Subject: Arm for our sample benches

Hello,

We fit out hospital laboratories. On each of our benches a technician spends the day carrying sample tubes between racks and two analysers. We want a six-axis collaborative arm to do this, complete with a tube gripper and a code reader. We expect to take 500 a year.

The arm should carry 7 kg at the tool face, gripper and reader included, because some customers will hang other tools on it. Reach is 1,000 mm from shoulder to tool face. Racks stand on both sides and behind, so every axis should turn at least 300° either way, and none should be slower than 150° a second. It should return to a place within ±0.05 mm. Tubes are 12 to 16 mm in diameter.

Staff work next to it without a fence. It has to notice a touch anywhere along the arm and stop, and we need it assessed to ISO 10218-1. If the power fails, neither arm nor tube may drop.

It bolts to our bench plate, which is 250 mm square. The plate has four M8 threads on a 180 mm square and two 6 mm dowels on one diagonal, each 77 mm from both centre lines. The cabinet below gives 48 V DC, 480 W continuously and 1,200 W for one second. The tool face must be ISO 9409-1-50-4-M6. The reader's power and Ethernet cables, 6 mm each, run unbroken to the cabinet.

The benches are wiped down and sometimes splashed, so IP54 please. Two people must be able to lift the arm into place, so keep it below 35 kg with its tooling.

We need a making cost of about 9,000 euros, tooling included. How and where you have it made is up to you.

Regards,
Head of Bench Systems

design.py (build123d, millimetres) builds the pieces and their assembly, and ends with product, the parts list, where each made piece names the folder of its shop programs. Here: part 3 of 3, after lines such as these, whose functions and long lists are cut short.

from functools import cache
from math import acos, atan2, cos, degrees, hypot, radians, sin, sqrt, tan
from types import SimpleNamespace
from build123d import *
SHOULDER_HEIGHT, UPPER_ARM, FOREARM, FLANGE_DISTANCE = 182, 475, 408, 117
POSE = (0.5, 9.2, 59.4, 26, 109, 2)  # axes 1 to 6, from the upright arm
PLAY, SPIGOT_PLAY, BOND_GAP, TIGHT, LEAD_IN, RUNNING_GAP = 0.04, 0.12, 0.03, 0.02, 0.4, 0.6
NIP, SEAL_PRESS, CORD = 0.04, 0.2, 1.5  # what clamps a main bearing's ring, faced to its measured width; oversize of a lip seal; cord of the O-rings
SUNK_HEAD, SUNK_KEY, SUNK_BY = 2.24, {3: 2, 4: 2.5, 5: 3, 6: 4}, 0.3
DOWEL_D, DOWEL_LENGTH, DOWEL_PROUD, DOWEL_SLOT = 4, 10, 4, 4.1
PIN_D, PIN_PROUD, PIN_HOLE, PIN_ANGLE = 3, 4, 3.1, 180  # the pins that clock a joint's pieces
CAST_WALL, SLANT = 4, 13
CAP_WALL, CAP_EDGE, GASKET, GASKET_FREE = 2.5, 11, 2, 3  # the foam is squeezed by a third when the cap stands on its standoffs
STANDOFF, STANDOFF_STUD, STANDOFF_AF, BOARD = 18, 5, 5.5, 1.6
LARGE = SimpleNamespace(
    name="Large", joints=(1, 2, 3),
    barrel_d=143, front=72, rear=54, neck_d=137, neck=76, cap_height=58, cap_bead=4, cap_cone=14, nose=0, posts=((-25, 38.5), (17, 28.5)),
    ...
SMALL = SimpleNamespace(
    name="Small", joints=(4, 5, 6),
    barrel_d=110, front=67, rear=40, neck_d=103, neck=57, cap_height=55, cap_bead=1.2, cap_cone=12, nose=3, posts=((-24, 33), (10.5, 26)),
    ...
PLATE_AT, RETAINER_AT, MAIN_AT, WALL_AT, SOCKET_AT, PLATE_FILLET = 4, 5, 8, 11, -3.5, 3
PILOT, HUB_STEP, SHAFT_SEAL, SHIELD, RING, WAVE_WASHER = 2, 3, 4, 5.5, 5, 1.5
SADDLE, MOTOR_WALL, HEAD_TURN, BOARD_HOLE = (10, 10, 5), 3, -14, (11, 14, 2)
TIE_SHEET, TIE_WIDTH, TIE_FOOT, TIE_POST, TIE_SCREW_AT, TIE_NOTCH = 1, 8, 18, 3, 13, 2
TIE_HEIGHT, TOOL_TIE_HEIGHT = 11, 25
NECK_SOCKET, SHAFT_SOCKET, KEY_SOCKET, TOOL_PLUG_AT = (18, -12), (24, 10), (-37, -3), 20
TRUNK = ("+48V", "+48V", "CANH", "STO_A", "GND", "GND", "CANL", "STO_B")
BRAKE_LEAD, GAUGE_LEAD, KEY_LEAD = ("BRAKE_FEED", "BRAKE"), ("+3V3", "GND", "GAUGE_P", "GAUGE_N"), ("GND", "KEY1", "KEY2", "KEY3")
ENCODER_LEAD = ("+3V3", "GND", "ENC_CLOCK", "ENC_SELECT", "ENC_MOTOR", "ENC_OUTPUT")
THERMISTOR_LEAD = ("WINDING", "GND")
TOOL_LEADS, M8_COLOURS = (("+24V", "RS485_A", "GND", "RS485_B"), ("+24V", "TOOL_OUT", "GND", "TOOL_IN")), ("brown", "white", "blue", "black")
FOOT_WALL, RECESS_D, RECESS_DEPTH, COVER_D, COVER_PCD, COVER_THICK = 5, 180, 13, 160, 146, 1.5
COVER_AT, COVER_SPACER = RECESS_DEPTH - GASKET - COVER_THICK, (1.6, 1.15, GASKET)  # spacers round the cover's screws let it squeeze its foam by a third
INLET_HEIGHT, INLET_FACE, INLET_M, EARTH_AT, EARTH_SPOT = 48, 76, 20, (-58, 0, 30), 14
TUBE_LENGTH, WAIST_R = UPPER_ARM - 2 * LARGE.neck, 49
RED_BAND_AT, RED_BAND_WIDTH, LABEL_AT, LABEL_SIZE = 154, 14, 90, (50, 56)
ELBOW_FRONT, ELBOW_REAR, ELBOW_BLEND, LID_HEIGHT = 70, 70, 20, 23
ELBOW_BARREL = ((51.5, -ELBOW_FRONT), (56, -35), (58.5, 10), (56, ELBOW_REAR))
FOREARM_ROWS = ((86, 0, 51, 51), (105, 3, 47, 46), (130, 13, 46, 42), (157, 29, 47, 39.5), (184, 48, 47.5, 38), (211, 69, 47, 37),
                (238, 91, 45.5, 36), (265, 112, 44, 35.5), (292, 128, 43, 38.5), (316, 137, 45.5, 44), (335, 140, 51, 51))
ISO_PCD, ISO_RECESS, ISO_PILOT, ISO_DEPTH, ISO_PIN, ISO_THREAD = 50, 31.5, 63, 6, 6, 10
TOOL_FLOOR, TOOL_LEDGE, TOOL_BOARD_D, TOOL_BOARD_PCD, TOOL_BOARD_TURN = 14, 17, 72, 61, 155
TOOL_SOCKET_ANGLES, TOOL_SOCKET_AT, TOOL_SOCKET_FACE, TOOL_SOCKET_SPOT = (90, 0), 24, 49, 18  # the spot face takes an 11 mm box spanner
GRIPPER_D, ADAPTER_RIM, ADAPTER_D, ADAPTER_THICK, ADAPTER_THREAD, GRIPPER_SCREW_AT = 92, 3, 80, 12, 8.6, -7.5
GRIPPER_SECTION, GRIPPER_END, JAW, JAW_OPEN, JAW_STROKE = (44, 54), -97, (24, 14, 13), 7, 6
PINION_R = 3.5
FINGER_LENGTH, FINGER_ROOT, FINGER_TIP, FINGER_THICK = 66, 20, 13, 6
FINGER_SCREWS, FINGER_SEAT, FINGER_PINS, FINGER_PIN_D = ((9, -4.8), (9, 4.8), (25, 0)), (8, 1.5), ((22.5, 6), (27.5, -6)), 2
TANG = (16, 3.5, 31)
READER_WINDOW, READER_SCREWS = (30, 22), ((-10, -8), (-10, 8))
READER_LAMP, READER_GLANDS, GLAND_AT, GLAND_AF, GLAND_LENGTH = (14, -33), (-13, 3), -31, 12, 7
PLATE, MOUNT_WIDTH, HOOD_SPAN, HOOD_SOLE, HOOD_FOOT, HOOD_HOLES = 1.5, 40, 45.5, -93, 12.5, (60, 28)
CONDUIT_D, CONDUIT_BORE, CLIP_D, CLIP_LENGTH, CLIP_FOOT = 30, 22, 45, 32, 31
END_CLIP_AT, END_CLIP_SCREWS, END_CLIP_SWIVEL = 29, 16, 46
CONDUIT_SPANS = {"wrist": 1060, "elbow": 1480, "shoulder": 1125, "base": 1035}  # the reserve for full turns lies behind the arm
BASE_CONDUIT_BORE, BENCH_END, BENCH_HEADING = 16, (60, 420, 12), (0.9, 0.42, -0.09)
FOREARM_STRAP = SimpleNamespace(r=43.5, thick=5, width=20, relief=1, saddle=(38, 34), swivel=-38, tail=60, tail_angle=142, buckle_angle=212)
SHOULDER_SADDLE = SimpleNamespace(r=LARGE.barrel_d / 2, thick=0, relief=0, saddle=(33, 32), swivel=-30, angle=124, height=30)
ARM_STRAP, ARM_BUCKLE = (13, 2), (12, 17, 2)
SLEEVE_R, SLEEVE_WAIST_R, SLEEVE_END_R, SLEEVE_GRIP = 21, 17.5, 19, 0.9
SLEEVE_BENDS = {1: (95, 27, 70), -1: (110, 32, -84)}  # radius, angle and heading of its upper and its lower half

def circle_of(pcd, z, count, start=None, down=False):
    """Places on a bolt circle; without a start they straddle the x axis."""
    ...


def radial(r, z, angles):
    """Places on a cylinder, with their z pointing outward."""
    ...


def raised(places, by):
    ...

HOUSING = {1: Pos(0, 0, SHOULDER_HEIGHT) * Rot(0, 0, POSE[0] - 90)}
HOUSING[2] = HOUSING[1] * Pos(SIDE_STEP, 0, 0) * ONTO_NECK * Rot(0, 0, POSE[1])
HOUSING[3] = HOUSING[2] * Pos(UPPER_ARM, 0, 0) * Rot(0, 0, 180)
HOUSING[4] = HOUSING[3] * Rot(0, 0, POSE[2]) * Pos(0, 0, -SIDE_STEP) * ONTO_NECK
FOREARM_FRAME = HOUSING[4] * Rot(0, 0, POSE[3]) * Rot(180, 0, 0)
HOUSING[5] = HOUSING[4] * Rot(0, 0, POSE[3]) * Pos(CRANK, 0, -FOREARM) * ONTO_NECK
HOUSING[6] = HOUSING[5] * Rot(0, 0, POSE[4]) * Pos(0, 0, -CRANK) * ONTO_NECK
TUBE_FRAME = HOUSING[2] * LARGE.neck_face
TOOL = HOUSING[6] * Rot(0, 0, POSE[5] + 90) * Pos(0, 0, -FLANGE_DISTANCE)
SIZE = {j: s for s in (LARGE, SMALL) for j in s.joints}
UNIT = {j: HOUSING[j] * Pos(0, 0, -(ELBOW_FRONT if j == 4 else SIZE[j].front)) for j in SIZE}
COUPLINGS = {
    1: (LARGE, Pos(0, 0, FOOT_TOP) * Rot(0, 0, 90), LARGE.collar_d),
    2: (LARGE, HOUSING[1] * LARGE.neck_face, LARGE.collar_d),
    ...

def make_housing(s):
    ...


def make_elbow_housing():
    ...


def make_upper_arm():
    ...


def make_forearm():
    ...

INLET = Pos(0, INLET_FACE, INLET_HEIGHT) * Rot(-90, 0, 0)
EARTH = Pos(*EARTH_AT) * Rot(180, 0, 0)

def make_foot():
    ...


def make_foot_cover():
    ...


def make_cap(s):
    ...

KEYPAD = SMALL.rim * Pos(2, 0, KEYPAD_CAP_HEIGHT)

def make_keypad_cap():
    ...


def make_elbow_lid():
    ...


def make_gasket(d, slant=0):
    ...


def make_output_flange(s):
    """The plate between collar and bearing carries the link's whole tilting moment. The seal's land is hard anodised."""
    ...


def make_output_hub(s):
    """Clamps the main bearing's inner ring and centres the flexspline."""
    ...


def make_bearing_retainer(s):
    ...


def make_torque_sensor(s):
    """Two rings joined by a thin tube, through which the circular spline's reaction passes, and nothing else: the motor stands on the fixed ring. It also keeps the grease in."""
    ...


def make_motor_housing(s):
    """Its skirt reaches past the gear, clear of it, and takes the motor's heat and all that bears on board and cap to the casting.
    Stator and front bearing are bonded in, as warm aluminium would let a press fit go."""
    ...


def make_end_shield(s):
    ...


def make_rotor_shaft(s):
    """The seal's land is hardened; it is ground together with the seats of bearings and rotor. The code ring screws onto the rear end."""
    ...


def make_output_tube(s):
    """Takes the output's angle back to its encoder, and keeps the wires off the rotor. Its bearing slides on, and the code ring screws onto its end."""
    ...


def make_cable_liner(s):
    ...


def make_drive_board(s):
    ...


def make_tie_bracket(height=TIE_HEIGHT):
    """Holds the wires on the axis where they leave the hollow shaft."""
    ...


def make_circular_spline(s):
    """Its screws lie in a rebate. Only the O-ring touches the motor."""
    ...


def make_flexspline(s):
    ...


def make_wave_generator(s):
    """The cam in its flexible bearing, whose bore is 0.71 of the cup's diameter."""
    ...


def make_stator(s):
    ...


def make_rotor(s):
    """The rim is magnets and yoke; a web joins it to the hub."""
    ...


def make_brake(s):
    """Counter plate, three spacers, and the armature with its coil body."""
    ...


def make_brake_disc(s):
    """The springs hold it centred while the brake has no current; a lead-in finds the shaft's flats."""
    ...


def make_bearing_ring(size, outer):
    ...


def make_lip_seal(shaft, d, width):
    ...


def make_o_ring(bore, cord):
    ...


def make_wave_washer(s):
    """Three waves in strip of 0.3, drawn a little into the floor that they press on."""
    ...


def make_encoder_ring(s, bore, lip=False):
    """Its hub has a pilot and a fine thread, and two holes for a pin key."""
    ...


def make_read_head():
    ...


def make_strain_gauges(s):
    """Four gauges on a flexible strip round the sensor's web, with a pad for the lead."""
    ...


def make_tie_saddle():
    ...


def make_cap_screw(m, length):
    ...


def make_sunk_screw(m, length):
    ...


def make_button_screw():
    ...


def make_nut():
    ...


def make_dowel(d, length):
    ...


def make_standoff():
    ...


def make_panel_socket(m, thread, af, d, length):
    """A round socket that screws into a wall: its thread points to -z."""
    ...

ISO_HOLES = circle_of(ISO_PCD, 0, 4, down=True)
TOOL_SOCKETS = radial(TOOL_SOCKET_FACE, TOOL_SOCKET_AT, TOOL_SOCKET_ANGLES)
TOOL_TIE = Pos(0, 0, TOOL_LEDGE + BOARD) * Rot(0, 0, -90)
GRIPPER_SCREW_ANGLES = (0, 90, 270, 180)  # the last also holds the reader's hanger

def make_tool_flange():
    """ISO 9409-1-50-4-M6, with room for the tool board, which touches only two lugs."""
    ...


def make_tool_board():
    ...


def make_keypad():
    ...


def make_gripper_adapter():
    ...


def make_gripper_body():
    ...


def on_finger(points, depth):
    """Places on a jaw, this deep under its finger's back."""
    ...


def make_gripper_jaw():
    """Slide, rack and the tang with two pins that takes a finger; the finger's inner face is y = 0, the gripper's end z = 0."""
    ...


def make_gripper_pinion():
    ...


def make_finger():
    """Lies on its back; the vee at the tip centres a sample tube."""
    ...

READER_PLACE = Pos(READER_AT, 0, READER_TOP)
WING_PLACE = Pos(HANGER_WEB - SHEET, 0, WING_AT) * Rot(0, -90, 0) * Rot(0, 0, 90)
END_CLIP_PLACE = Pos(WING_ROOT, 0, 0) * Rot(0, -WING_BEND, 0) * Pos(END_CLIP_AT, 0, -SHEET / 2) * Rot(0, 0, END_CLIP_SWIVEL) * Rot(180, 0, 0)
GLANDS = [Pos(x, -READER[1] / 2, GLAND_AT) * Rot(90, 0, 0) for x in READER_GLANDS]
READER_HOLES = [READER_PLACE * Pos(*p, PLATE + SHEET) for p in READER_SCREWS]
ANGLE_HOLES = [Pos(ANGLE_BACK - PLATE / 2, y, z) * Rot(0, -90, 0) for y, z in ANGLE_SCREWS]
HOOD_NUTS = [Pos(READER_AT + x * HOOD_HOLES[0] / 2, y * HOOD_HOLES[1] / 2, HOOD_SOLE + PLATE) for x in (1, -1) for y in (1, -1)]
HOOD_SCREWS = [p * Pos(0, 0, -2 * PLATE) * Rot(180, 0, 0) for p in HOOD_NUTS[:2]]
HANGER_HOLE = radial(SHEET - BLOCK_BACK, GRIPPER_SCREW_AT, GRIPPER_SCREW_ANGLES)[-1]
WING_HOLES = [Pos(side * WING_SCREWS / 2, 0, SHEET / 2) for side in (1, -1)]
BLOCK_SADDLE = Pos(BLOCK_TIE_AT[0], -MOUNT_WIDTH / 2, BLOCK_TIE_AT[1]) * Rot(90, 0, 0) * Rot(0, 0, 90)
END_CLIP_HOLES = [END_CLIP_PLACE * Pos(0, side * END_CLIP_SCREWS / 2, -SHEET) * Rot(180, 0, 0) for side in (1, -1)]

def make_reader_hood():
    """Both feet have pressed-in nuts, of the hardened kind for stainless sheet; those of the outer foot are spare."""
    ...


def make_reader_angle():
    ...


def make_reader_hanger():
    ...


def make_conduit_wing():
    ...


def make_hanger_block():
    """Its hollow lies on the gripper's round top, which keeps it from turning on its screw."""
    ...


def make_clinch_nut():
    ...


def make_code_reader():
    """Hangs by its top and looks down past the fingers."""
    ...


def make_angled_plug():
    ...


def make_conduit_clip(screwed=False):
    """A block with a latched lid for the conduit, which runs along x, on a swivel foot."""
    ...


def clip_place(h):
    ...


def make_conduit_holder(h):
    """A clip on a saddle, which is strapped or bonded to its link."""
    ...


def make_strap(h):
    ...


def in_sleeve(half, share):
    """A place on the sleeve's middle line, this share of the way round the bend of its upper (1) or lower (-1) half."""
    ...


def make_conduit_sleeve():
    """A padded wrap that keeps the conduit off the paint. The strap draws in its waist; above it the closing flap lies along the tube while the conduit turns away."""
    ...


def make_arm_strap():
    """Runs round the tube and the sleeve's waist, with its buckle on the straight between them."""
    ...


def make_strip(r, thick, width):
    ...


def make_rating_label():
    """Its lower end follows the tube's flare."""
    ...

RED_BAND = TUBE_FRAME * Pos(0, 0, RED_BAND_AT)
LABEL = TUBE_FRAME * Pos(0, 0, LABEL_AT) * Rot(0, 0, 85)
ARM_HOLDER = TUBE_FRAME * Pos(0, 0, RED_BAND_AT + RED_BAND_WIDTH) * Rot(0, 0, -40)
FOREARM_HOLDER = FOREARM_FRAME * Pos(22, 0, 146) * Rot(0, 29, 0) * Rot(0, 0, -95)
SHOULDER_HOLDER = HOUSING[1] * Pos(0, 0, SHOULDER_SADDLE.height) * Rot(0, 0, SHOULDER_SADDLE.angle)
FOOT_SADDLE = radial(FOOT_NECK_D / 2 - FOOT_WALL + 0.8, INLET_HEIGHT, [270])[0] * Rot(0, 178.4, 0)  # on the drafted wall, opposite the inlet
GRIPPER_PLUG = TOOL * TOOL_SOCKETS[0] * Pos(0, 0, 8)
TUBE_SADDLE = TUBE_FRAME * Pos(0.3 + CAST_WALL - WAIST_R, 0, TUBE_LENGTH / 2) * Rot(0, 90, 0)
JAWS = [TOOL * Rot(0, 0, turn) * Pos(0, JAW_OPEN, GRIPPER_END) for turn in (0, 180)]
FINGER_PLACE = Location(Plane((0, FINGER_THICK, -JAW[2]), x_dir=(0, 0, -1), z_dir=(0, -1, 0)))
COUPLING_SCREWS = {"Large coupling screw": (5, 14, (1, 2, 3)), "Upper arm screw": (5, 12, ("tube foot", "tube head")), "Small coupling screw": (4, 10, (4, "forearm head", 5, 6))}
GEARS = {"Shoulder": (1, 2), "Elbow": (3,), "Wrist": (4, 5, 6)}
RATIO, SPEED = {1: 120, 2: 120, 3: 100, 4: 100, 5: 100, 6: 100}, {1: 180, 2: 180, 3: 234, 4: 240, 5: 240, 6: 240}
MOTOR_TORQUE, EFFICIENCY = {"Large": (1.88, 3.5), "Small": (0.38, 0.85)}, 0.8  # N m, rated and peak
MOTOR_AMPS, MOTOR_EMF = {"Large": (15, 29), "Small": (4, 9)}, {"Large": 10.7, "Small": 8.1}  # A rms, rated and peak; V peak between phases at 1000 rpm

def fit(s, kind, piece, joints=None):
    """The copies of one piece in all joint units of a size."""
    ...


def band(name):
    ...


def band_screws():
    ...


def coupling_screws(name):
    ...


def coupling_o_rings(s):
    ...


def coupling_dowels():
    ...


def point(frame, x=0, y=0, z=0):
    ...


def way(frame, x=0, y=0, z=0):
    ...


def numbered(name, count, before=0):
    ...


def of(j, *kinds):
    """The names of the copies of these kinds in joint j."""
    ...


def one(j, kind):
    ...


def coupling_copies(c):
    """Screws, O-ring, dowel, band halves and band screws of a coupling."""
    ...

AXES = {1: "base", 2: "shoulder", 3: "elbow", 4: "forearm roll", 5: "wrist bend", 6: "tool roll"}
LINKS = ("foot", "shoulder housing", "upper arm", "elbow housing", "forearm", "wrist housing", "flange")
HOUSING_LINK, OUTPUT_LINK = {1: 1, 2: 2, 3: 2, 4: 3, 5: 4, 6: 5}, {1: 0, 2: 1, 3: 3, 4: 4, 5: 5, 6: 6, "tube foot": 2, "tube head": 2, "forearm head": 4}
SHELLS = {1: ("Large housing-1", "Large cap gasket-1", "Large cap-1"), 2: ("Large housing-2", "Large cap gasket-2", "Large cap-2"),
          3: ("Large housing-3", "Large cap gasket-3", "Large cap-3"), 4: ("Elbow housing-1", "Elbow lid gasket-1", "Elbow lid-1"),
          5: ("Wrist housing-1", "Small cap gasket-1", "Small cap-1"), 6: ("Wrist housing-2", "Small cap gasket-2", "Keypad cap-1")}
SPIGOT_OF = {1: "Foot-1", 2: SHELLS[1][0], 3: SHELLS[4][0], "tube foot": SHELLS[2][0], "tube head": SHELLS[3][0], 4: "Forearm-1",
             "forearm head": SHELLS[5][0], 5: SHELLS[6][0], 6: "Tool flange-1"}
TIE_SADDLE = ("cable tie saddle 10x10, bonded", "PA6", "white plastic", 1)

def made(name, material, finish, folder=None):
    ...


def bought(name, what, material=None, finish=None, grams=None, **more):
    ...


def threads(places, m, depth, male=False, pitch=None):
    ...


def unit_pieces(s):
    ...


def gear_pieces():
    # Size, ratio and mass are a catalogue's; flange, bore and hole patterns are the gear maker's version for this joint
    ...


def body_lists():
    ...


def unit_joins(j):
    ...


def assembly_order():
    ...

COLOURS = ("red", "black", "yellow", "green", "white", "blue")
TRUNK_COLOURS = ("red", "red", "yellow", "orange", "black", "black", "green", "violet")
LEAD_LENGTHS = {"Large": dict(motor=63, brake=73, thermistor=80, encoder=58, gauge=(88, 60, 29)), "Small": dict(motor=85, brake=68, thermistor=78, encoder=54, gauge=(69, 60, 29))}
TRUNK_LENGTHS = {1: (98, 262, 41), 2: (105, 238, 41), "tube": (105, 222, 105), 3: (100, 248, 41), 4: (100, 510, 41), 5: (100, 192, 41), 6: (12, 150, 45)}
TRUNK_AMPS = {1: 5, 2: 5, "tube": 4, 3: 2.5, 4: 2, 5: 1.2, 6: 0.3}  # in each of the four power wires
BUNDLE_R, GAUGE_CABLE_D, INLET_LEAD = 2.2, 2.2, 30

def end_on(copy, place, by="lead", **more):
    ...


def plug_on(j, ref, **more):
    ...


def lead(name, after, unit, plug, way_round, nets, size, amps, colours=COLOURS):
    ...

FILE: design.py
def joint_leads(j):
    s, at, large = SIZE[j], lambda *p: point(UNIT[j], *p), SIZE[j] is LARGE
    name, after, length, rim, top = AXES[j].capitalize(), f"@board {j}", LEAD_LENGTHS[s.name], s.shield_d / 2 + 3 if large else s.notch_at + 4, s.board_at + BOARD
    winding = UNIT[j] * radial(s.stator_d / 2 - 2, s.stack_at + s.stack + 2, [90])[0]
    coil = UNIT[j] * radial(s.brake_d / 2, s.shield_at - 4, [90])[0]
    pad = UNIT[j] * radial(s.sensor_bore / 2 + s.web + 2, s.web_at + s.sensor[1] / 2, [270])[0]
    wall = (ELBOW_BARREL[2][0] if j == 4 else s.barrel_d / 2) - CAST_WALL - GAUGE_CABLE_D / 2 - 0.2
    return [
        lead(f"{name} motor lead", after, end_on(one(j, "stator"), winding, pitch=2.4), plug_on(j, "J3"),
             [length["motor"], at(1, rim, s.shield_at), at(1, rim, top - 8), *([] if large else [at(0, rim - 5, top + 22)])],
             "UVW", "AWG16 PTFE" if large else "AWG22 PTFE", MOTOR_AMPS[s.name][0]),
        lead(f"{name} thermistor lead", after, end_on(one(j, "stator"), winding * Pos(2.8 - s.winding, 0, 0), pitch=1), plug_on(j, "J7"),
             [length["thermistor"], at(7, rim, s.deck_at), at(7, rim, top + 6), at(11, rim - 3, top + 13)], THERMISTOR_LEAD, "AWG28 PTFE", 0.01),
        lead(f"{name} brake lead", after, end_on(one(j, "brake"), coil, pitch=1.4), plug_on(j, "J4"),
             [length["brake"], at(-6, rim, s.deck_at), at(-6, rim, top + 6), at(-10, s.notch_at, top + 14)], BRAKE_LEAD, "AWG26 PTFE", 0.2),
        lead(f"{name} encoder lead", after, end_on(one(j, "encoder read head"), UNIT[j] * s.head * radial(1.5, 8, [270])[0], pitch=1), plug_on(j, "J5"),
             [length["encoder"], at(-4, -s.notch_at - 4, top - 5), at(-4, -s.notch_at - 4, top + 7), at(-9, 2 - s.notch_at, top + 15)], ENCODER_LEAD, "AWG28 PTFE", 0.1),
        # The gauges' cable is taped to the casting before the gear goes in. Its screen is crimped with the 0 V core
        {"name": f"{name} gauge lead", "after": one(j, "strain gauges"),
         "ends": {"unit": end_on(one(j, "strain gauges"), pad), "plug": plug_on(j, "J6", after=after),
                  "strip": {"by": "strip", "at": at(3, -s.notch_at - 8, top + 4), "along": way(UNIT[j], z=1), "body": LINKS[HOUSING_LINK[j]]}},
         "holds": {"tape": {"by": "tape", "on": SHELLS[j][0], "at": at(0, -wall, s.saddle_at), "along": way(UNIT[j], z=1), "after": one(j, "output seal")}},
         "runs": [["unit", length["gauge"][0], at(0, 3 - wall, s.gear_at - 2), "tape", length["gauge"][1], "strip", length["gauge"][2], at(1, -s.notch_at, top + 16), "plug"]],
         "cables": [{"kind": "4x0.05 screened twisted-pair cable", "d": GAUGE_CABLE_D, "from": "unit", "to": "strip",
                     "cores": [[net, str(k), str(k), COLOURS[k - 1], 0.01] for k, net in enumerate(GAUGE_LEAD, 1)]}],
         "wires": [[net, f"strip.{k}", f"plug.{k}", f"AWG30 {COLOURS[k - 1]}", 0.01] for k, net in enumerate(GAUGE_LEAD, 1)]}]


def neck_side(j, key, length, after):
    """A trunk's plug on the neck socket, and its way down through the board's notch to the saddle on the motor."""
    s, at = SIZE[j], lambda *p: point(UNIT[j], *p)
    top, x = s.board_at + BOARD, s.waist_d / 2 + SADDLE[2] + BUNDLE_R
    return SimpleNamespace(
        ends={key: plug_on(j, "J1", after=after, keyed="tagged NECK")},
        holds={f"{key} tie": {"tie": one(j, "tie saddle"), "at": at(x, 0, s.saddle_at), "along": way(UNIT[j], z=1), "after": after}},
        run=[key, length, at(NECK_SOCKET[0] + 8, -7, top + 25), at(s.notch_at + 4, 0, top + 8), at(x + 3, 0, s.deck_at), f"{key} tie"])


def shaft_side(j, after):
    """The way through a hollow shaft, where the trunk twists, to the tie on the axis and over to the shaft socket."""
    s, at, (*_, twisting, last) = SIZE[j], lambda *p: point(UNIT[j], *p), TRUNK_LENGTHS[j]
    top = s.board_at + BOARD
    return SimpleNamespace(
        ends={"b": plug_on(j, "J2", after=after, fitted_in_place=True, keyed="tagged SHAFT")},
        holds={"b tie": {"tie": one(j, "tie bracket"), "at": at(0, -0.4, top + TIE_HEIGHT), "along": way(UNIT[j], z=1), "after": after}},
        run=[twisting, at(0, 0, -3), at(0, 0, s.motor_at), at(0, 0, s.tube_end), "b tie", last, at(SHAFT_SOCKET[0] / 2, SHAFT_SOCKET[1] / 2, top + 26), "b"])


def trunk_wires(key):
    power = "AWG20" if TRUNK_AMPS[key] > 3 else "AWG22"
    return [[net, f"a.{k}", f"b.{k}", *((f"{power} flex PTFE {colour}", TRUNK_AMPS[key]) if net in ("+48V", "GND") else (f"{'twisted pair ' * ('CAN' in net)}AWG26 flex PTFE {colour}", 0.1))]
            for k, (net, colour) in enumerate(zip(TRUNK, TRUNK_COLOURS), 1)]


def trunk(name, key, after, start, finish, between=None):
    """Through a joint the fine-stranded wires lie loose and slack, tied on both sides, so that each twists by itself. A full turn on the shaft's length alone is
    2150 degrees a metre in a large joint and 2570 in a small one; AWG20 bears 2550, AWG22 2990. Braid covers only what doesn't twist."""
    # Cloth tape lies under each tie; it is not drawn
    return {"name": name, "after": after, "ends": start.ends | finish.ends, "holds": start.holds | finish.holds, "wires": trunk_wires(key),
            "runs": [start.run, between, finish.run] if between else [start.run + finish.run]}


def trunks():
    contacts = INLET * Pos(0, 0, -12) * Rot(180, 0, 0)
    pair = lambda side, mate: {"by": "Micro-Fit 2x4", "at": point(contacts, z=INLET_LEAD + 8), "out": [0, side, 0], "row": [1, 0, 0], "mates": mate}
    pigtail = {"name": "Inlet lead", "after": "Inlet socket-1", "wires": trunk_wires(1), "runs": [["a", INLET_LEAD, "b"]],
               "ends": {"a": end_on("Inlet socket-1", contacts, pins={str(k): point(contacts * p) for k, p in enumerate(circle_of(11, 0, 8), 1)}), "b": pair(1, "Base trunk.a")}}
    inlet = SimpleNamespace(
        ends={"a": pair(-1, "Inlet lead.b")},
        holds={"a tie": {"tie": "Foot tie saddle-1", "at": point(FOOT_SADDLE, z=SADDLE[2] + BUNDLE_R), "along": [0, 0, 1]}},
        run=["a", TRUNK_LENGTHS[1][0], [0, -15, 36], [0, -45, 30], "a tie"])
    from_foot, through_forearm, far_end = shaft_side(1, "@housing 1"), shaft_side(4, "@housing 5"), neck_side(3, "b", TRUNK_LENGTHS["tube"][2], "@housing 3")
    from_foot.run[1:1] = [[0, -48, 70], [0, -12, 80]]
    through_forearm.run[1:1] = [point(FOREARM_FRAME, shift, 0, z) for z, shift, *_ in FOREARM_ROWS[::-2]]
    far_end.holds["tube tie"] = {"tie": "Upper arm tie saddle-1", "at": point(TUBE_SADDLE, z=SADDLE[2] + BUNDLE_R), "along": way(TUBE_FRAME, z=1), "after": "@upper arm"}
    tube = {"via": ["a tie", TRUNK_LENGTHS["tube"][1], point(TUBE_FRAME), "tube tie", TRUNK_LENGTHS["tube"][1], point(TUBE_FRAME, z=TUBE_LENGTH), "b tie"], "cover": "braid"}
    tool = SimpleNamespace(ends={"a": {"board": "Tool board-1", "ref": "J1", "after": "Tool socket-2"}}, run=["a", TRUNK_LENGTHS[6][0], "a tie"],
                           holds={"a tie": {"tie": "Tool tie bracket-1", "at": point(TOOL * TOOL_TIE, -0.3, 0, TOOL_TIE_HEIGHT + 1), "along": way(TOOL, z=1), "after": "Tool socket-2"}})
    neck = lambda j, key: neck_side(j, "a", TRUNK_LENGTHS[key][0], f"@board {j}")
    earth = {"name": "Earth lead", "after": "Earth screw-1", "wires": [["PE", "inlet.1", "ring.1", "1.5 mm2 green-yellow"]], "runs": [["inlet", 100, [-18, 25, 40], "ring"]],
             "ends": {"inlet": end_on("Inlet socket-1", contacts * Pos(-8, 0, 0)), "ring": {"on": "Earth screw-1", "by": "ring M4", "at": point(EARTH), "out": [1, 0, 0], "row": [0, 0, -1]}}}
    return [earth, pigtail, trunk("Base trunk", 1, "@housing 1", inlet, from_foot), trunk("Shoulder trunk", 2, "@housing 2", neck(1, 2), shaft_side(2, "@housing 2")),
            trunk("Upper arm trunk", "tube", "@housing 3", neck(2, "tube"), far_end, tube), trunk("Elbow trunk", 3, "@housing 4", neck(4, 3), shaft_side(3, "@housing 4")),
            trunk("Forearm trunk", 4, "@housing 5", neck(5, 4), through_forearm), trunk("Wrist trunk", 5, "@housing 6", neck(6, 5), shaft_side(5, "@housing 6")),
            trunk("Tool trunk", 6, "@tool flange", tool, shaft_side(6, "@tool flange"))]


def tool_wiring():
    sockets = [lead(f"Tool socket lead {k}", f"Tool socket-{k}", end_on(f"Tool socket-{k}", TOOL * place * Pos(0, 0, -8) * Rot(180, 0, 0), pitch=1.1),
                    {"board": "Tool board-1", "ref": f"J{k + 1}", "fitted_in_place": True}, [28, point(TOOL * place, -8, 0, -23)], nets, "AWG26 PTFE", 1, M8_COLOURS)
               for k, (place, nets) in enumerate(zip(TOOL_SOCKETS, TOOL_LEADS), 1)]
    keys = lead("Keypad lead", "@tool flange", end_on("Keypad-1", HOUSING[6] * KEYPAD * Pos(-14, 0, 0) * Rot(180, 0, 0), pitch=1), plug_on(6, "J8", fitted_in_place=True, keyed="tagged KEYS"),
                [88, point(UNIT[6], -14, -14, SMALL.post_top + 10), point(UNIT[6], -26, -20, SMALL.post_top + 2)], KEY_LEAD, "AWG28 PTFE", 0.01)
    gripper = {"name": "Gripper cable", "after": "Gripper plug-1", "runs": [["plug", 40, "gripper"]],
               "ends": {"plug": end_on("Tool socket-1", GRIPPER_PLUG * Pos(18, 0, 14) * Rot(0, 90, 0), "M8 4", drawn="Gripper plug-1"),
                        "gripper": end_on("Gripper-1", TOOL * radial(GRIPPER_D / 2, -17, TOOL_SOCKET_ANGLES)[0])},
               "cables": [{"kind": "4x0.14 screened cable", "d": 4, "from": "plug", "to": "gripper",
                           "cores": [[net, str(k), str(k), M8_COLOURS[k - 1], 0.5] for k, net in enumerate(TOOL_LEADS[0], 1)]}]}
    return [*sockets, keys, gripper]


CONDUIT_WAYS = {  # where the fitter leads each span
    "wrist": ((-565, 190, 685), (-595, 275, 710), (-595, 335, 765), (-565, 350, 855), (-525, 305, 910), (-495, 230, 925), (-460, 140, 895), (-425, 75, 855), (-375, 15, 800), (-350, -25, 730), (-305, -30, 645)),
    "elbow": ((-225, 100, 685), (-245, 170, 715), (-270, 270, 735), (-275, 350, 740), (-260, 450, 735), (-220, 520, 715), (-145, 565, 675), (-75, 555, 635), (-10, 495, 590), (20, 405, 565), (15, 320, 560), (-5, 225, 560), (-30, 145, 565), (-45, 45, 560), (-40, -35, 545)),
    "shoulder": ((75, -125, 285), (95, -100, 200), (100, -50, 125), (85, 15, 70), (60, 95, 35), (20, 175, 40), (-15, 240, 85), (-30, 255, 170), (-10, 215, 245), (30, 135, 260)),
    "base": ((95, 60, 120), (75, 120, 50), (40, 200, 35), (10, 285, 60), (-10, 365, 105), (0, 445, 150), (45, 525, 170), (120, 565, 140), (170, 535, 70), (140, 470, 20))}


def reader_cables():
    """The conduit runs from the gripper to the back of the base joint, with a loop for a full turn each way of every axis that it crosses.
    From there a slimmer one, which loops beside the foot, leads down to the bench and on to the cabinet.
    Near the ends of the turns it bends tighter than suits daily work."""
    # Each clip grips by a rib in the conduit's corrugation; the rib is left off
    clip = lambda copy, place: {"by": copy, "at": point(place, z=CLIP_FOOT), "along": way(place, x=1)}
    cuff = lambda half: {"by": "Conduit sleeve-1", "at": point(ARM_HOLDER * in_sleeve(half, SLEEVE_GRIP)), "along": way(ARM_HOLDER * in_sleeve(half, SLEEVE_GRIP), z=1)}
    span = lambda name: [CONDUIT_SPANS[name], *map(list, CONDUIT_WAYS[name])]
    data, power = (end_on("Code reader-1", TOOL * READER_PLACE * gland) for gland in raised(GLANDS, GLAND_LENGTH))
    sleeved = round(ARM_STRAP[0] + SLEEVE_GRIP * sum(r * radians(angle) for r, angle, _ in SLEEVE_BENDS.values()))
    return {"name": "Reader cables",
            "ends": {"data": data, "power": power, "bench": {"by": "open", "at": list(BENCH_END), "out": list(BENCH_HEADING)}},
            "holds": {"fork": {"at": point(TOOL, -61, -55, -54), "along": way(TOOL, 1, 2, 7)},
                      "tie": {"tie": "Reader tie saddle-1", "at": point(TOOL * BLOCK_SADDLE, z=SADDLE[2] + 7), "along": way(TOOL, z=1)},
                      "tool": clip("Conduit end clip-1", TOOL * WING_PLACE * END_CLIP_PLACE), "forearm": clip("Forearm conduit holder-1", FOREARM_HOLDER * clip_place(FOREARM_STRAP)),
                      "upper cuff": cuff(1), "lower cuff": cuff(-1), "shoulder": clip("Shoulder conduit holder-1", SHOULDER_HOLDER * clip_place(SHOULDER_SADDLE))},
            "runs": [["data", 49, "fork"], ["power", 47, "fork"], {"via": ["fork", 51, "tie", 170, point(TOOL, -60, -15, 28), point(TOOL, -55, 30, 25), "tool"], "cover": "grey tape"},
                     {"via": ["tool", *span("wrist"), "forearm", *span("elbow"), "upper cuff", sleeved, "lower cuff", *span("shoulder"), "shoulder"], "cover": f"white conduit {CONDUIT_BORE}"},
                     {"via": ["shoulder", *span("base"), "bench"], "cover": f"white conduit {BASE_CONDUIT_BORE}"}],
            "cables": [{"kind": "blue Cat6 robot cable", "d": 6, "from": "data", "to": "bench", "amps": 0.1},
                       {"kind": "black 4x0.25 robot cable", "d": 6, "from": "power", "to": "bench", "cores": [["+24V", "1", "1", "brown", 0.2], ["0V", "3", "3", "blue", 0.2]]}]}


# ======== The work: a tube from a rack on one side into the analyser on the other, and on to the rack behind
RACK, ANALYSER, REAR_RACK, LIFT = (15, 400, 90), (205, 560, 300), (280, 600, 90), 120  # base angle, radius and height of the fingertips; the lift that draws a tube


def reach(base, radius, height, lift=0, roll=0):
    """The move that sets the fingertips there, with the gripper upright."""
    rise = height + lift + FINGER_LENGTH + JAW[2] - GRIPPER_END + FLANGE_DISTANCE - SHOULDER_HEIGHT
    elbow = acos((hypot(radius, rise) ** 2 - UPPER_ARM ** 2 - FOREARM ** 2) / (2 * UPPER_ARM * FOREARM))
    shoulder = atan2(radius, rise) - atan2(FOREARM * sin(elbow), UPPER_ARM + FOREARM * cos(elbow))
    angles = dict(enumerate((base, degrees(shoulder), degrees(elbow), 0, 180 - degrees(shoulder + elbow), roll), 1))
    return {AXES[j]: round(angle - POSE[j - 1], 1) for j, angle in angles.items()}


if __name__ == "__main__":
    L, S = LARGE, SMALL
    large_housing, wrist_housing, large_cap = make_housing(L), make_housing(S), make_cap(L)
    large_gasket, small_gasket = make_gasket(L.barrel_d, SLANT), make_gasket(S.barrel_d, SLANT)
    large_flange, small_flange, jaw, finger = make_output_flange(L), make_output_flange(S), make_gripper_jaw(), make_finger()
    assembly = Compound(children=[
        Pos(0, 0, 0) * make_foot(),  # Foot-1
        Pos(0, 0, RECESS_DEPTH - GASKET_FREE) * make_gasket(COVER_D),  # Foot cover gasket-1
        *[p * make_strip(*COVER_SPACER) for p in circle_of(COVER_PCD, RECESS_DEPTH - GASKET / 2, 4)],  # Foot cover spacer
        Pos(0, 0, COVER_AT) * make_foot_cover(),  # Foot cover-1
        *[p * make_cap_screw(3, 8) for p in circle_of(COVER_PCD, COVER_AT, 4, down=True)],  # Foot cover screw
        FOOT_SADDLE * make_tie_saddle(),  # Foot tie saddle-1
        INLET * make_panel_socket(INLET_M, 12, 25, 23, 22),  # Inlet socket-1
        EARTH * Pos(0, 0, 0.8) * make_cap_screw(4, 8),  # Earth screw-1
        *[HOUSING[j] * large_housing for j in L.joints],  # Large housing
        *[HOUSING[j] * L.rim * large_gasket for j in L.joints],  # Large cap gasket
        *[HOUSING[j] * large_cap for j in L.joints],  # Large cap
        TUBE_FRAME * make_upper_arm(),  # Upper arm-1
        TUBE_SADDLE * make_tie_saddle(),  # Upper arm tie saddle-1
        HOUSING[4] * make_elbow_housing(),  # Elbow housing-1
        HOUSING[4] * Pos(0, 0, ELBOW_REAR) * make_gasket(2 * ELBOW_BARREL[-1][0]),  # Elbow lid gasket-1
        HOUSING[4] * make_elbow_lid(),  # Elbow lid-1
        FOREARM_FRAME * make_forearm(),  # Forearm-1
        *[HOUSING[j] * wrist_housing for j in (5, 6)],  # Wrist housing

        *[HOUSING[j] * S.rim * small_gasket for j in (5, 6)],  # Small cap gasket
        HOUSING[5] * make_cap(S),  # Small cap-1
        HOUSING[6] * make_keypad_cap(),  # Keypad cap-1
        HOUSING[6] * KEYPAD * make_keypad(),  # Keypad-1
        *band("Foot band"),  # Foot band
        *band("Large joint ring"),  # Large joint ring
        *band("Upper arm band"),  # Upper arm band
        *band("Forearm band"),  # Forearm band
        *band("Small joint ring"),  # Small joint ring
        *band_screws(),  # Band screw
        *coupling_screws("Large coupling screw"),  # Large coupling screw
        *coupling_screws("Upper arm screw"),  # Upper arm screw
        *coupling_screws("Small coupling screw"),  # Small coupling screw
        *coupling_o_rings(L),  # Large coupling O-ring
        *coupling_o_rings(S),  # Small coupling O-ring
        *coupling_dowels(),  # Coupling dowel
        *fit(L, "output flange", large_flange),  # Large output flange
        *fit(L, "output hub", make_output_hub(L)),  # Large output hub
        *fit(L, "output tube", make_output_tube(L)),  # Large output tube
        *fit(L, "cable liner", make_cable_liner(L)),  # Large cable liner
        *fit(L, "output seal", make_lip_seal(*L.seal)),  # Large output seal
        *fit(L, "bearing retainer", make_bearing_retainer(L)),  # Large bearing retainer
        *fit(L, "retainer screw", make_sunk_screw(L.retainer_m, L.retainer_length)),  # Large retainer screw
        *fit(L, "main bearing inner ring", make_bearing_ring(L.main, outer=False)),  # Large main bearing inner ring
        *fit(L, "main bearing outer ring", make_bearing_ring(L.main, outer=True)),  # Large main bearing outer ring
        *fit(L, "front bearing inner ring", make_bearing_ring(L.front_bearing, outer=False)),  # Large front bearing inner ring
        *fit(L, "front bearing outer ring", make_bearing_ring(L.front_bearing, outer=True)),  # Large front bearing outer ring
        *fit(L, "rear bearing inner ring", make_bearing_ring(L.rear_bearing, outer=False)),  # Large rear bearing inner ring
        *fit(L, "rear bearing outer ring", make_bearing_ring(L.rear_bearing, outer=True)),  # Large rear bearing outer ring
        *fit(L, "tube bearing inner ring", make_bearing_ring(L.tube_bearing, outer=False)),  # Large tube bearing inner ring
        *fit(L, "tube bearing outer ring", make_bearing_ring(L.tube_bearing, outer=True)),  # Large tube bearing outer ring
        *fit(L, "torque sensor", make_torque_sensor(L)),  # Large torque sensor
        *fit(L, "strain gauges", make_strain_gauges(L)),  # Large strain gauges
        *fit(L, "flexspline screw", make_cap_screw(L.cup_m, L.cup_length)),  # Large flexspline screw
        *fit(L, "gear screw", make_cap_screw(L.gear_m, L.gear_length)),  # Large gear screw
        *fit(L, "cam screw", make_cap_screw(L.wave_m, L.wave_length)),  # Large cam screw
        *fit(L, "gear O-ring", make_o_ring(L.sensor_bore, CORD)),  # Large gear O-ring
        *fit(L, "motor housing", make_motor_housing(L)),  # Large motor housing
        *fit(L, "motor screw", make_cap_screw(3, 10)),  # Large motor screw
        *fit(L, "sensor pin", make_dowel(PIN_D, 2 * PIN_PROUD)),  # Large sensor pin
        *fit(L, "drive pin", make_dowel(PIN_D, 2 * PIN_PROUD)),  # Large drive pin
        *fit(L, "shield pin", make_dowel(PIN_D, 2 * PIN_PROUD)),  # Large shield pin
        *fit(L, "hub pin", make_dowel(PIN_D, 2 * (HUB_STEP + PIN_PROUD))),  # Large hub pin
        *fit(L, "shaft seal", make_lip_seal(L.land_d, L.front_bearing[1], SHAFT_SEAL)),  # Large shaft seal
        *fit(L, "stator", make_stator(L)),  # Large stator
        *fit(L, "rotor", make_rotor(L)),  # Large rotor
        *fit(L, "rotor shaft", make_rotor_shaft(L)),  # Large rotor shaft
        *fit(L, "brake", make_brake(L)),  # Large brake
        *fit(L, "brake disc", make_brake_disc(L)),  # Large brake disc
        *fit(L, "brake screw", make_cap_screw(3, 12)),  # Large brake screw
        *fit(L, "end shield", make_end_shield(L)),  # Large end shield
        *fit(L, "shield screw", make_cap_screw(3, 12)),  # Large shield screw
        *fit(L, "wave washer", make_wave_washer(L)),  # Large wave washer
        *fit(L, "motor encoder ring", make_encoder_ring(L, L.ring_seat)),  # Large motor encoder ring
        *fit(L, "output encoder ring", make_encoder_ring(L, L.tube_d + PLAY, lip=True)),  # Large output encoder ring
        *fit(L, "encoder read head", make_read_head()),  # Large encoder read head
        *fit(L, "read head screw", make_cap_screw(2, 8)),  # Large read head screw
        *fit(L, "board standoff", make_standoff()),  # Large board standoff
        *fit(L, "drive board", make_drive_board(L)),  # Large drive board
        *fit(L, "cap standoff", make_standoff()),  # Large cap standoff
        *fit(L, "cap screw", make_cap_screw(3, 8)),  # Large cap screw
        *fit(L, "tie saddle", make_tie_saddle()),  # Large tie saddle
        *fit(L, "tie bracket", make_tie_bracket()),  # Large tie bracket
        *fit(L, "tie screw", make_button_screw()),  # Large tie screw
        *fit(L, "tie nut", make_nut()),  # Large tie nut
        *fit(S, "output flange", small_flange),  # Small output flange
        *fit(S, "output hub", make_output_hub(S)),  # Small output hub
        *fit(S, "output tube", make_output_tube(S)),  # Small output tube
        *fit(S, "cable liner", make_cable_liner(S)),  # Small cable liner
        *fit(S, "output seal", make_lip_seal(*S.seal)),  # Small output seal
        *fit(S, "bearing retainer", make_bearing_retainer(S)),  # Small bearing retainer
        *fit(S, "retainer screw", make_sunk_screw(S.retainer_m, S.retainer_length)),  # Small retainer screw
        *fit(S, "main bearing inner ring", make_bearing_ring(S.main, outer=False)),  # Small main bearing inner ring
        *fit(S, "main bearing outer ring", make_bearing_ring(S.main, outer=True)),  # Small main bearing outer ring
        *fit(S, "front bearing inner ring", make_bearing_ring(S.front_bearing, outer=False)),  # Small front bearing inner ring
        *fit(S, "front bearing outer ring", make_bearing_ring(S.front_bearing, outer=True)),  # Small front bearing outer ring
        *fit(S, "rear bearing inner ring", make_bearing_ring(S.rear_bearing, outer=False)),  # Small rear bearing inner ring
        *fit(S, "rear bearing outer ring", make_bearing_ring(S.rear_bearing, outer=True)),  # Small rear bearing outer ring
        *fit(S, "tube bearing inner ring", make_bearing_ring(S.tube_bearing, outer=False)),  # Small tube bearing inner ring
        *fit(S, "tube bearing outer ring", make_bearing_ring(S.tube_bearing, outer=True)),  # Small tube bearing outer ring
        *fit(S, "torque sensor", make_torque_sensor(S)),  # Small torque sensor
        *fit(S, "strain gauges", make_strain_gauges(S)),  # Small strain gauges
        *fit(S, "flexspline screw", make_cap_screw(S.cup_m, S.cup_length)),  # Small flexspline screw
        *fit(S, "gear screw", make_cap_screw(S.gear_m, S.gear_length)),  # Small gear screw
        *fit(S, "cam screw", make_cap_screw(S.wave_m, S.wave_length)),  # Small cam screw
        *fit(S, "gear O-ring", make_o_ring(S.sensor_bore, CORD)),  # Small gear O-ring
        *fit(S, "motor housing", make_motor_housing(S)),  # Small motor housing
        *fit(S, "motor screw", make_cap_screw(3, 10)),  # Small motor screw
        *fit(S, "sensor pin", make_dowel(PIN_D, 2 * PIN_PROUD)),  # Small sensor pin
        *fit(S, "drive pin", make_dowel(PIN_D, 2 * PIN_PROUD)),  # Small drive pin
        *fit(S, "shield pin", make_dowel(PIN_D, 2 * PIN_PROUD)),  # Small shield pin
        *fit(S, "hub pin", make_dowel(PIN_D, 2 * (HUB_STEP + PIN_PROUD))),  # Small hub pin
        *fit(S, "shaft seal", make_lip_seal(S.land_d, S.front_bearing[1], SHAFT_SEAL)),  # Small shaft seal
        *fit(S, "stator", make_stator(S)),  # Small stator
        *fit(S, "rotor", make_rotor(S)),  # Small rotor
        *fit(S, "rotor shaft", make_rotor_shaft(S)),  # Small rotor shaft
        *fit(S, "brake", make_brake(S)),  # Small brake
        *fit(S, "brake disc", make_brake_disc(S)),  # Small brake disc
        *fit(S, "brake screw", make_cap_screw(3, 12)),  # Small brake screw
        *fit(S, "end shield", make_end_shield(S)),  # Small end shield
        *fit(S, "shield screw", make_cap_screw(3, 12)),  # Small shield screw
        *fit(S, "wave washer", make_wave_washer(S)),  # Small wave washer
        *fit(S, "motor encoder ring", make_encoder_ring(S, S.ring_seat)),  # Small motor encoder ring
        *fit(S, "output encoder ring", make_encoder_ring(S, S.tube_d + PLAY, lip=True)),  # Small output encoder ring
        *fit(S, "encoder read head", make_read_head()),  # Small encoder read head
        *fit(S, "read head screw", make_cap_screw(2, 8)),  # Small read head screw
        *fit(S, "board standoff", make_standoff()),  # Small board standoff
        *fit(S, "drive board", make_drive_board(S)),  # Small drive board
        *fit(S, "cap standoff", make_standoff()),  # Small cap standoff
        *fit(S, "cap screw", make_cap_screw(3, 8)),  # Small cap screw
        *fit(S, "tie saddle", make_tie_saddle()),  # Small tie saddle
        *fit(S, "tie bracket", make_tie_bracket()),  # Small tie bracket
        *fit(S, "tie screw", make_button_screw()),  # Small tie screw
        *fit(S, "tie nut", make_nut()),  # Small tie nut
        *fit(L, "circular spline", make_circular_spline(L), GEARS["Shoulder"]),  # Shoulder circular spline
        *fit(L, "flexspline", make_flexspline(L), GEARS["Shoulder"]),  # Shoulder flexspline
        *fit(L, "wave generator", make_wave_generator(L), GEARS["Shoulder"]),  # Shoulder wave generator
        *fit(L, "circular spline", make_circular_spline(L), GEARS["Elbow"]),  # Elbow circular spline
        *fit(L, "flexspline", make_flexspline(L), GEARS["Elbow"]),  # Elbow flexspline
        *fit(L, "wave generator", make_wave_generator(L), GEARS["Elbow"]),  # Elbow wave generator
        *fit(S, "circular spline", make_circular_spline(S), GEARS["Wrist"]),  # Wrist circular spline
        *fit(S, "flexspline", make_flexspline(S), GEARS["Wrist"]),  # Wrist flexspline
        *fit(S, "wave generator", make_wave_generator(S), GEARS["Wrist"]),  # Wrist wave generator
        TOOL * make_tool_flange(),  # Tool flange-1
        TOOL * Pos(0, 0, TOOL_LEDGE) * make_tool_board(),  # Tool board-1
        TOOL * TOOL_TIE * make_tie_bracket(TOOL_TIE_HEIGHT),  # Tool tie bracket-1
        TOOL * TOOL_TIE * Pos(TIE_SCREW_AT, 0, -BOARD) * Rot(180, 0, 0) * make_button_screw(),  # Tool tie screw-1
        TOOL * TOOL_TIE * Pos(TIE_SCREW_AT, 0, TIE_SHEET) * make_nut(),  # Tool tie nut-1
        *[TOOL * p * make_cap_screw(4, 8) for p in circle_of(TOOL_BOARD_PCD, TOOL_LEDGE + BOARD, 2, TOOL_BOARD_TURN)],  # Tool board screw
        *[TOOL * p * make_panel_socket(8, 8, 11, 10, 8) for p in TOOL_SOCKETS],  # Tool socket
        GRIPPER_PLUG * make_angled_plug(),  # Gripper plug-1
        TOOL * make_gripper_adapter(),  # Gripper adapter-1
        TOOL * Pos(ISO_PCD / 2, 0, -9) * make_dowel(ISO_PIN, 14),  # Adapter dowel-1
        *[TOOL * p * Pos(0, 0, ADAPTER_THICK) * make_sunk_screw(6, 20) for p in ISO_HOLES],  # Adapter screw
        TOOL * make_gripper_body(),  # Gripper-1
        *[TOOL * p * make_sunk_screw(4, 12) for p in radial(GRIPPER_D / 2 - SUNK_BY, GRIPPER_SCREW_AT, GRIPPER_SCREW_ANGLES[:-1])],  # Gripper screw
        TOOL * Pos(0, 0, GRIPPER_END) * make_gripper_pinion(),  # Gripper pinion-1
        *[place * jaw for place in JAWS],  # Gripper jaw
        *[place * FINGER_PLACE * finger for place in JAWS],  # Finger
        *[place * p * make_cap_screw(4, 8) for place in JAWS for p in on_finger(FINGER_SCREWS, FINGER_SEAT[1])],  # Finger screw
        TOOL * make_reader_angle(),  # Reader angle-1
        TOOL * make_reader_hood(),  # Reader hood-1
        *[TOOL * p * make_clinch_nut() for p in HOOD_NUTS],  # Hood nut
        *[TOOL * p * make_button_screw() for p in HOOD_SCREWS],  # Hood screw
        TOOL * READER_PLACE * make_code_reader(),  # Code reader-1
        TOOL * make_reader_hanger(),  # Reader hanger-1
        *[TOOL * p * make_cap_screw(4, 10) for p in READER_HOLES],  # Reader screw
        TOOL * make_hanger_block(),  # Hanger block-1
        TOOL * HANGER_HOLE * make_cap_screw(4, 25),  # Hanger screw-1
        TOOL * BLOCK_SADDLE * make_tie_saddle(),  # Reader tie saddle-1
        TOOL * WING_PLACE * make_conduit_wing(),  # Conduit wing-1
        *[TOOL * WING_PLACE * p * make_cap_screw(4, 12) for p in WING_HOLES],  # Wing screw
        *[TOOL * p * make_cap_screw(4, 8) for p in ANGLE_HOLES + [WING_PLACE * hole for hole in END_CLIP_HOLES]],  # Bracket screw
        TOOL * WING_PLACE * END_CLIP_PLACE * make_conduit_clip(screwed=True),  # Conduit end clip-1
        RED_BAND * make_strip(WAIST_R, 1, RED_BAND_WIDTH),  # Red band-1
        LABEL * make_rating_label(),  # Rating label-1
        ARM_HOLDER * make_arm_strap(),  # Upper arm strap-1
        ARM_HOLDER * make_conduit_sleeve(),  # Conduit sleeve-1
        SHOULDER_HOLDER * make_conduit_holder(SHOULDER_SADDLE),  # Shoulder conduit holder-1
        FOREARM_HOLDER * make_strip(FOREARM_STRAP.r - 3, 3, FOREARM_STRAP.width + 1),  # Strap liner-1
        FOREARM_HOLDER * make_strap(FOREARM_STRAP),  # Forearm strap-1
        FOREARM_HOLDER * make_conduit_holder(FOREARM_STRAP),  # Forearm conduit holder-1
    ])

    gripper = "parallel gripper with servo motor 24 V 0.5 A and power-off brake, rack and pinion, 140 N, 6 mm a jaw"
    product = {
        "name": "Six-axis collaborative arm, 7 kg, with sample tube gripper",
        "yearly": 500,
        "pieces": {
            # The castings are heat treated to T6 before they are machined, and the foam is self-adhesive closed-cell EPDM
            **made("Foot", "aluminium A356", "#9ba0a5 paint"), **made("Foot cover", "aluminium 5052-H32", "aluminium"),
            **made("Foot cover gasket", "foam", "white rubber"),
            **made("Large housing", "aluminium A356", "white paint"), **made("Upper arm", "aluminium A356", "white paint"),
            **made("Elbow housing", "aluminium A356", "white paint"), **made("Forearm", "aluminium A356", "white paint"),
            **made("Wrist housing", "aluminium A356", "white paint"), **made("Elbow lid", "PC-ABS", "white plastic"),
            **made("Keypad cap", "PC-ABS", "white plastic"), **made("Elbow lid gasket", "foam", "white rubber"),
            **made("Foot band", "PC-ABS", "white plastic", "large_band"), **made("Large joint ring", "PC-ABS", "#85898c plastic", "large_band"),
            **made("Upper arm band", "PC-ABS", "white plastic"),
            **made("Forearm band", "PC-ABS", "white plastic", "small_band"), **made("Small joint ring", "PC-ABS", "#85898c plastic", "small_band"),
            **unit_pieces(L), **unit_pieces(S), **gear_pieces(),
            **made("Tool flange", "aluminium 6061-T6", "aluminium"), **made("Tool board", "FR4", "green"),
            **made("Tool tie bracket", "stainless steel 304", "black paint"), **bought("Tool tie screw", "ISO7380 M3x6"), **bought("Tool tie nut", "ISO4032 M3"),
            **made("Gripper adapter", "aluminium 6061-T6", "aluminium"), **made("Finger", "aluminium 6061-T6", "black anodised"),
            **made("Reader angle", "stainless steel 304", "stainless steel"), **made("Reader hood", "stainless steel 304", "stainless steel"),
            **made("Reader hanger", "stainless steel 304", "stainless steel"), **made("Conduit wing", "stainless steel 304", "stainless steel"),
            **made("Hanger block", "aluminium 6061-T6", "aluminium"), **bought("Hanger screw", "ISO4762 M4x25"), **bought("Wing screw", "ISO4762 M4x12"),
            **bought("Hood nut", "CLINCH M3", "stainless steel 420", "stainless steel"), **bought("Hood screw", "ISO7380 M3x6"), **bought("Reader tie saddle", *TIE_SADDLE),
            **bought("Foot cover spacer", "spacer sleeve 3.2x5.5x2", "steel", "zinc steel", 0.25), **bought("Foot cover screw", "ISO4762 M3x8"), **bought("Earth screw", "ISO4762 M4x8"), **bought("Band screw", "ISO10642 M3x6"),
            **{name: {"bought": f"ISO10642 M{m}x{length}"} for name, (m, length, _) in COUPLING_SCREWS.items()},
            **bought("Coupling dowel", f"ISO2338 {DOWEL_D}x{DOWEL_LENGTH}"), **bought("Tool board screw", "ISO4762 M4x8"),
            **bought("Adapter dowel", f"ISO2338 {ISO_PIN}x14"), **bought("Adapter screw", "ISO10642 M6x20"), **bought("Gripper screw", "ISO10642 M4x12", finish="blackened steel"),
            **bought("Finger screw", "ISO4762 M4x8"), **bought("Bracket screw", "ISO4762 M4x8"), **bought("Reader screw", "ISO4762 M4x10"),
            **bought("Foot tie saddle", *TIE_SADDLE), **bought("Upper arm tie saddle", *TIE_SADDLE),
            **bought("Inlet socket", "M23 panel socket with leads, 8 poles and earth, 48 V 20 A", "brass", "nickel", 55, threads=threads([Pos()], INLET_M, 12, male=True, pitch=1.5)),
            **bought("Tool socket", "M8 panel socket, 4 poles, 24 V 3 A", "brass", "nickel", 5, threads=threads([Pos()], 8, 8, male=True, pitch=1) + threads([Pos(0, 0, 8)], 8, 4.8, pitch=1)),
            **bought("Gripper plug", "M8 angled plug, 4 poles, moulded on its lead", "PA6", "black plastic", 6, threads=threads([Pos()], 8, 4, male=True, pitch=1)),
            **bought("Keypad", "self-adhesive keypad with three guiding keys", "PET", "white plastic", 5),
            **bought("Gripper", gripper, "aluminium", "#2a2a2e plastic", 480, threads=threads(raised(ANGLE_HOLES, -PLATE), 4, 8)),
            **bought("Gripper jaw", gripper, "steel", "steel", 55, threads=threads(on_finger(FINGER_SCREWS, FINGER_THICK), 4, TANG[1])),
            **bought("Gripper pinion", gripper, "steel", "steel", 2),
            **bought("Code reader", "fixed-mount code reader 24 V 3 W, Ethernet", "aluminium", "black paint", 100, threads=threads([Pos(*p) for p in READER_SCREWS], 4, 8)),
            **bought("Conduit end clip", f"conduit clip for {CONDUIT_D} mm, with two M4 inserts", "PA6", "white plastic", 20,
                     threads=threads([Pos(0, side * END_CLIP_SCREWS / 2, 0) * Rot(180, 0, 0) for side in (1, -1)], 4, 7.5)),
            **bought("Conduit sleeve", f"padded hook-and-loop wrap for {CONDUIT_D} mm conduit", "fabric", "white plastic", 20),
            **bought("Shoulder conduit holder", f"swivel clip on an adhesive saddle for {CONDUIT_D} mm conduit", "PA6", "white plastic", 30),
            **bought("Upper arm strap", "holder strap 13x2", "TPU", "white plastic", 10), **bought("Forearm strap", "holder ratchet strap 20x5", "TPU", "white plastic", 35),
            **bought("Forearm conduit holder", f"swivel clip on a saddle for {CONDUIT_D} mm conduit", "PA6", "white plastic", 35),
            **bought("Strap liner", "anti-slip rubber band 21x3", "rubber EPDM", "black rubber"),
            **bought("Red band", f"self-adhesive trim band {RED_BAND_WIDTH}x1", "PVC", "#b5161e plastic", 5, flexible=True),
            **bought("Rating label", "self-adhesive rating label", "PET", "black plastic", 1, flexible=True),
        },
        "bodies": body_lists(),
        "joins": [
            *[join for j in SIZE for join in unit_joins(j)], *[[coupling_copies(c).dowel[0], SPIGOT_OF[c], "press"] for c in COUPLINGS],
            ["Foot cover gasket-1", "Foot-1", "glue"], ["Foot tie saddle-1", "Foot-1", "glue"], ["Upper arm tie saddle-1", "Upper arm-1", "glue"],
            ["Adapter dowel-1", "Gripper adapter-1", "press"], ["Keypad-1", "Keypad cap-1", "glue"], ["Red band-1", "Upper arm-1", "glue"],
            ["Rating label-1", "Upper arm-1", "glue"], ["Shoulder conduit holder-1", SHELLS[1][0], "glue"], ["Reader tie saddle-1", "Hanger block-1", "glue"],
            *[[nut, "Reader hood-1", "press"] for nut in numbered("Hood nut", 4)],
            # Each strap is drawn tight by a ratchet; one squeezes the sleeve, the other runs through its holder's saddle and squeezes the liner
            ["Upper arm strap-1", "Upper arm-1", "tie"], ["Upper arm strap-1", "Conduit sleeve-1", "tie"],
            ["Strap liner-1", "Forearm-1", "clamp"], ["Forearm strap-1", "Strap liner-1", "tie"], ["Forearm conduit holder-1", "Forearm strap-1", "clamp"]],
        "joints": [
            # There are no hard stops; the controller keeps the links, the tooling and the bench apart
            *[{"name": AXES[j], "type": "hinge", "on": LINKS[j - 1], "moves": LINKS[j], "at": point(UNIT[j], z=MAIN_AT + 5), "axis": way(UNIT[j], z=1),
               "range": [-360 - POSE[j - 1], 360 - POSE[j - 1]]} for j in SIZE],
            *[{"name": f"{AXES[j]} rotor", "type": "hinge", "on": LINKS[HOUSING_LINK[j]], "moves": f"{AXES[j]} rotor", "at": point(UNIT[j], z=SIZE[j].bearing_at + 3),
               "axis": way(UNIT[j], z=1)} for j in SIZE],
            *[{"name": f"finger {k + 1}", "type": "slide", "on": "flange", "moves": f"finger {k + 1}", "at": point(place, 0, JAW[1] / 2, 5), "axis": way(place, y=1),
               "range": [-JAW_STROKE / 2, JAW_STROKE / 2]} for k, place in enumerate(JAWS)],
            {"name": "pinion", "type": "hinge", "on": "flange", "moves": "pinion", "at": point(TOOL, z=GRIPPER_END + 12), "axis": way(TOOL, z=1)}],
        "couples": [
            *[{"follows": f"{AXES[j]} rotor", "drive": AXES[j], "ratio": RATIO[j] if HOUSING_LINK[j] == j else -RATIO[j],
               "between": of(j, "wave generator", "flexspline"), "unit": True} for j in SIZE],
            {"follows": "pinion", "drive": "finger 1", "ratio": degrees(1 / PINION_R), "between": ["Gripper pinion-1", "Gripper jaw-1"], "unit": True},
            {"follows": "finger 2", "drive": "pinion", "ratio": radians(PINION_R), "between": ["Gripper jaw-2", "Gripper pinion-1"], "unit": True}],
        "drives": [
            *[{"joint": AXES[j], "by": of(j, "stator", "rotor"), "rated": int(MOTOR_TORQUE[SIZE[j].name][0] * RATIO[j] * EFFICIENCY),
               "peak": int(MOTOR_TORQUE[SIZE[j].name][1] * RATIO[j] * EFFICIENCY), "speed": SPEED[j], "brake": True} for j in SIZE],
            {"joint": "finger 1", "by": ["Gripper-1", "Gripper jaw-1"], "rated": 140, "peak": 140, "speed": 30}],
        "tools": [{"on": "Tool flange-1", "at": point(TOOL), "payload_kg": 7}],
        "harnesses": [*[harness for j in SIZE for harness in joint_leads(j)], *trunks(), *tool_wiring(), reader_cables()],
        "order": assembly_order(),
        "show": [
            {"move": {**reach(*RACK, LIFT), "finger 1": 1}, "seconds": 1.4},
            {"move": reach(*RACK), "seconds": 0.8},
            {"move": {"finger 1": -2}, "seconds": 0.4},
            {"move": reach(*RACK, LIFT), "seconds": 0.8},
            {"move": reach(*RACK, 3 * LIFT), "seconds": 1},
            {"move": reach(*ANALYSER, LIFT, -90), "seconds": 2.4},
            {"move": reach(*ANALYSER, 0, -90), "seconds": 0.8},
            {"move": {"finger 1": 3}, "seconds": 0.4},
            {"move": {"finger 1": -2}, "seconds": 0.8},
            {"move": reach(*ANALYSER, LIFT, -90), "seconds": 0.8},
            {"move": reach(*REAR_RACK, LIFT), "seconds": 1.4},
            {"move": reach(*REAR_RACK), "seconds": 0.8},
            {"move": {"finger 1": 1}, "seconds": 0.4},
            {"move": reach(*REAR_RACK, 3 * LIFT), "seconds": 1},
            {"move": {name: 0 for name in AXES.values()}, "seconds": 3.2}],
        "stands": False,
        "mounted": ["Foot-1"],
        "spec": {"grams": 25000 + 1100, "volts": 48, "watts": 480, "ip": 54, "mates": [["Tool flange-1", f"PCD {ISO_PCD}"]]},  # the arm, and an estimate for its tooling
    }
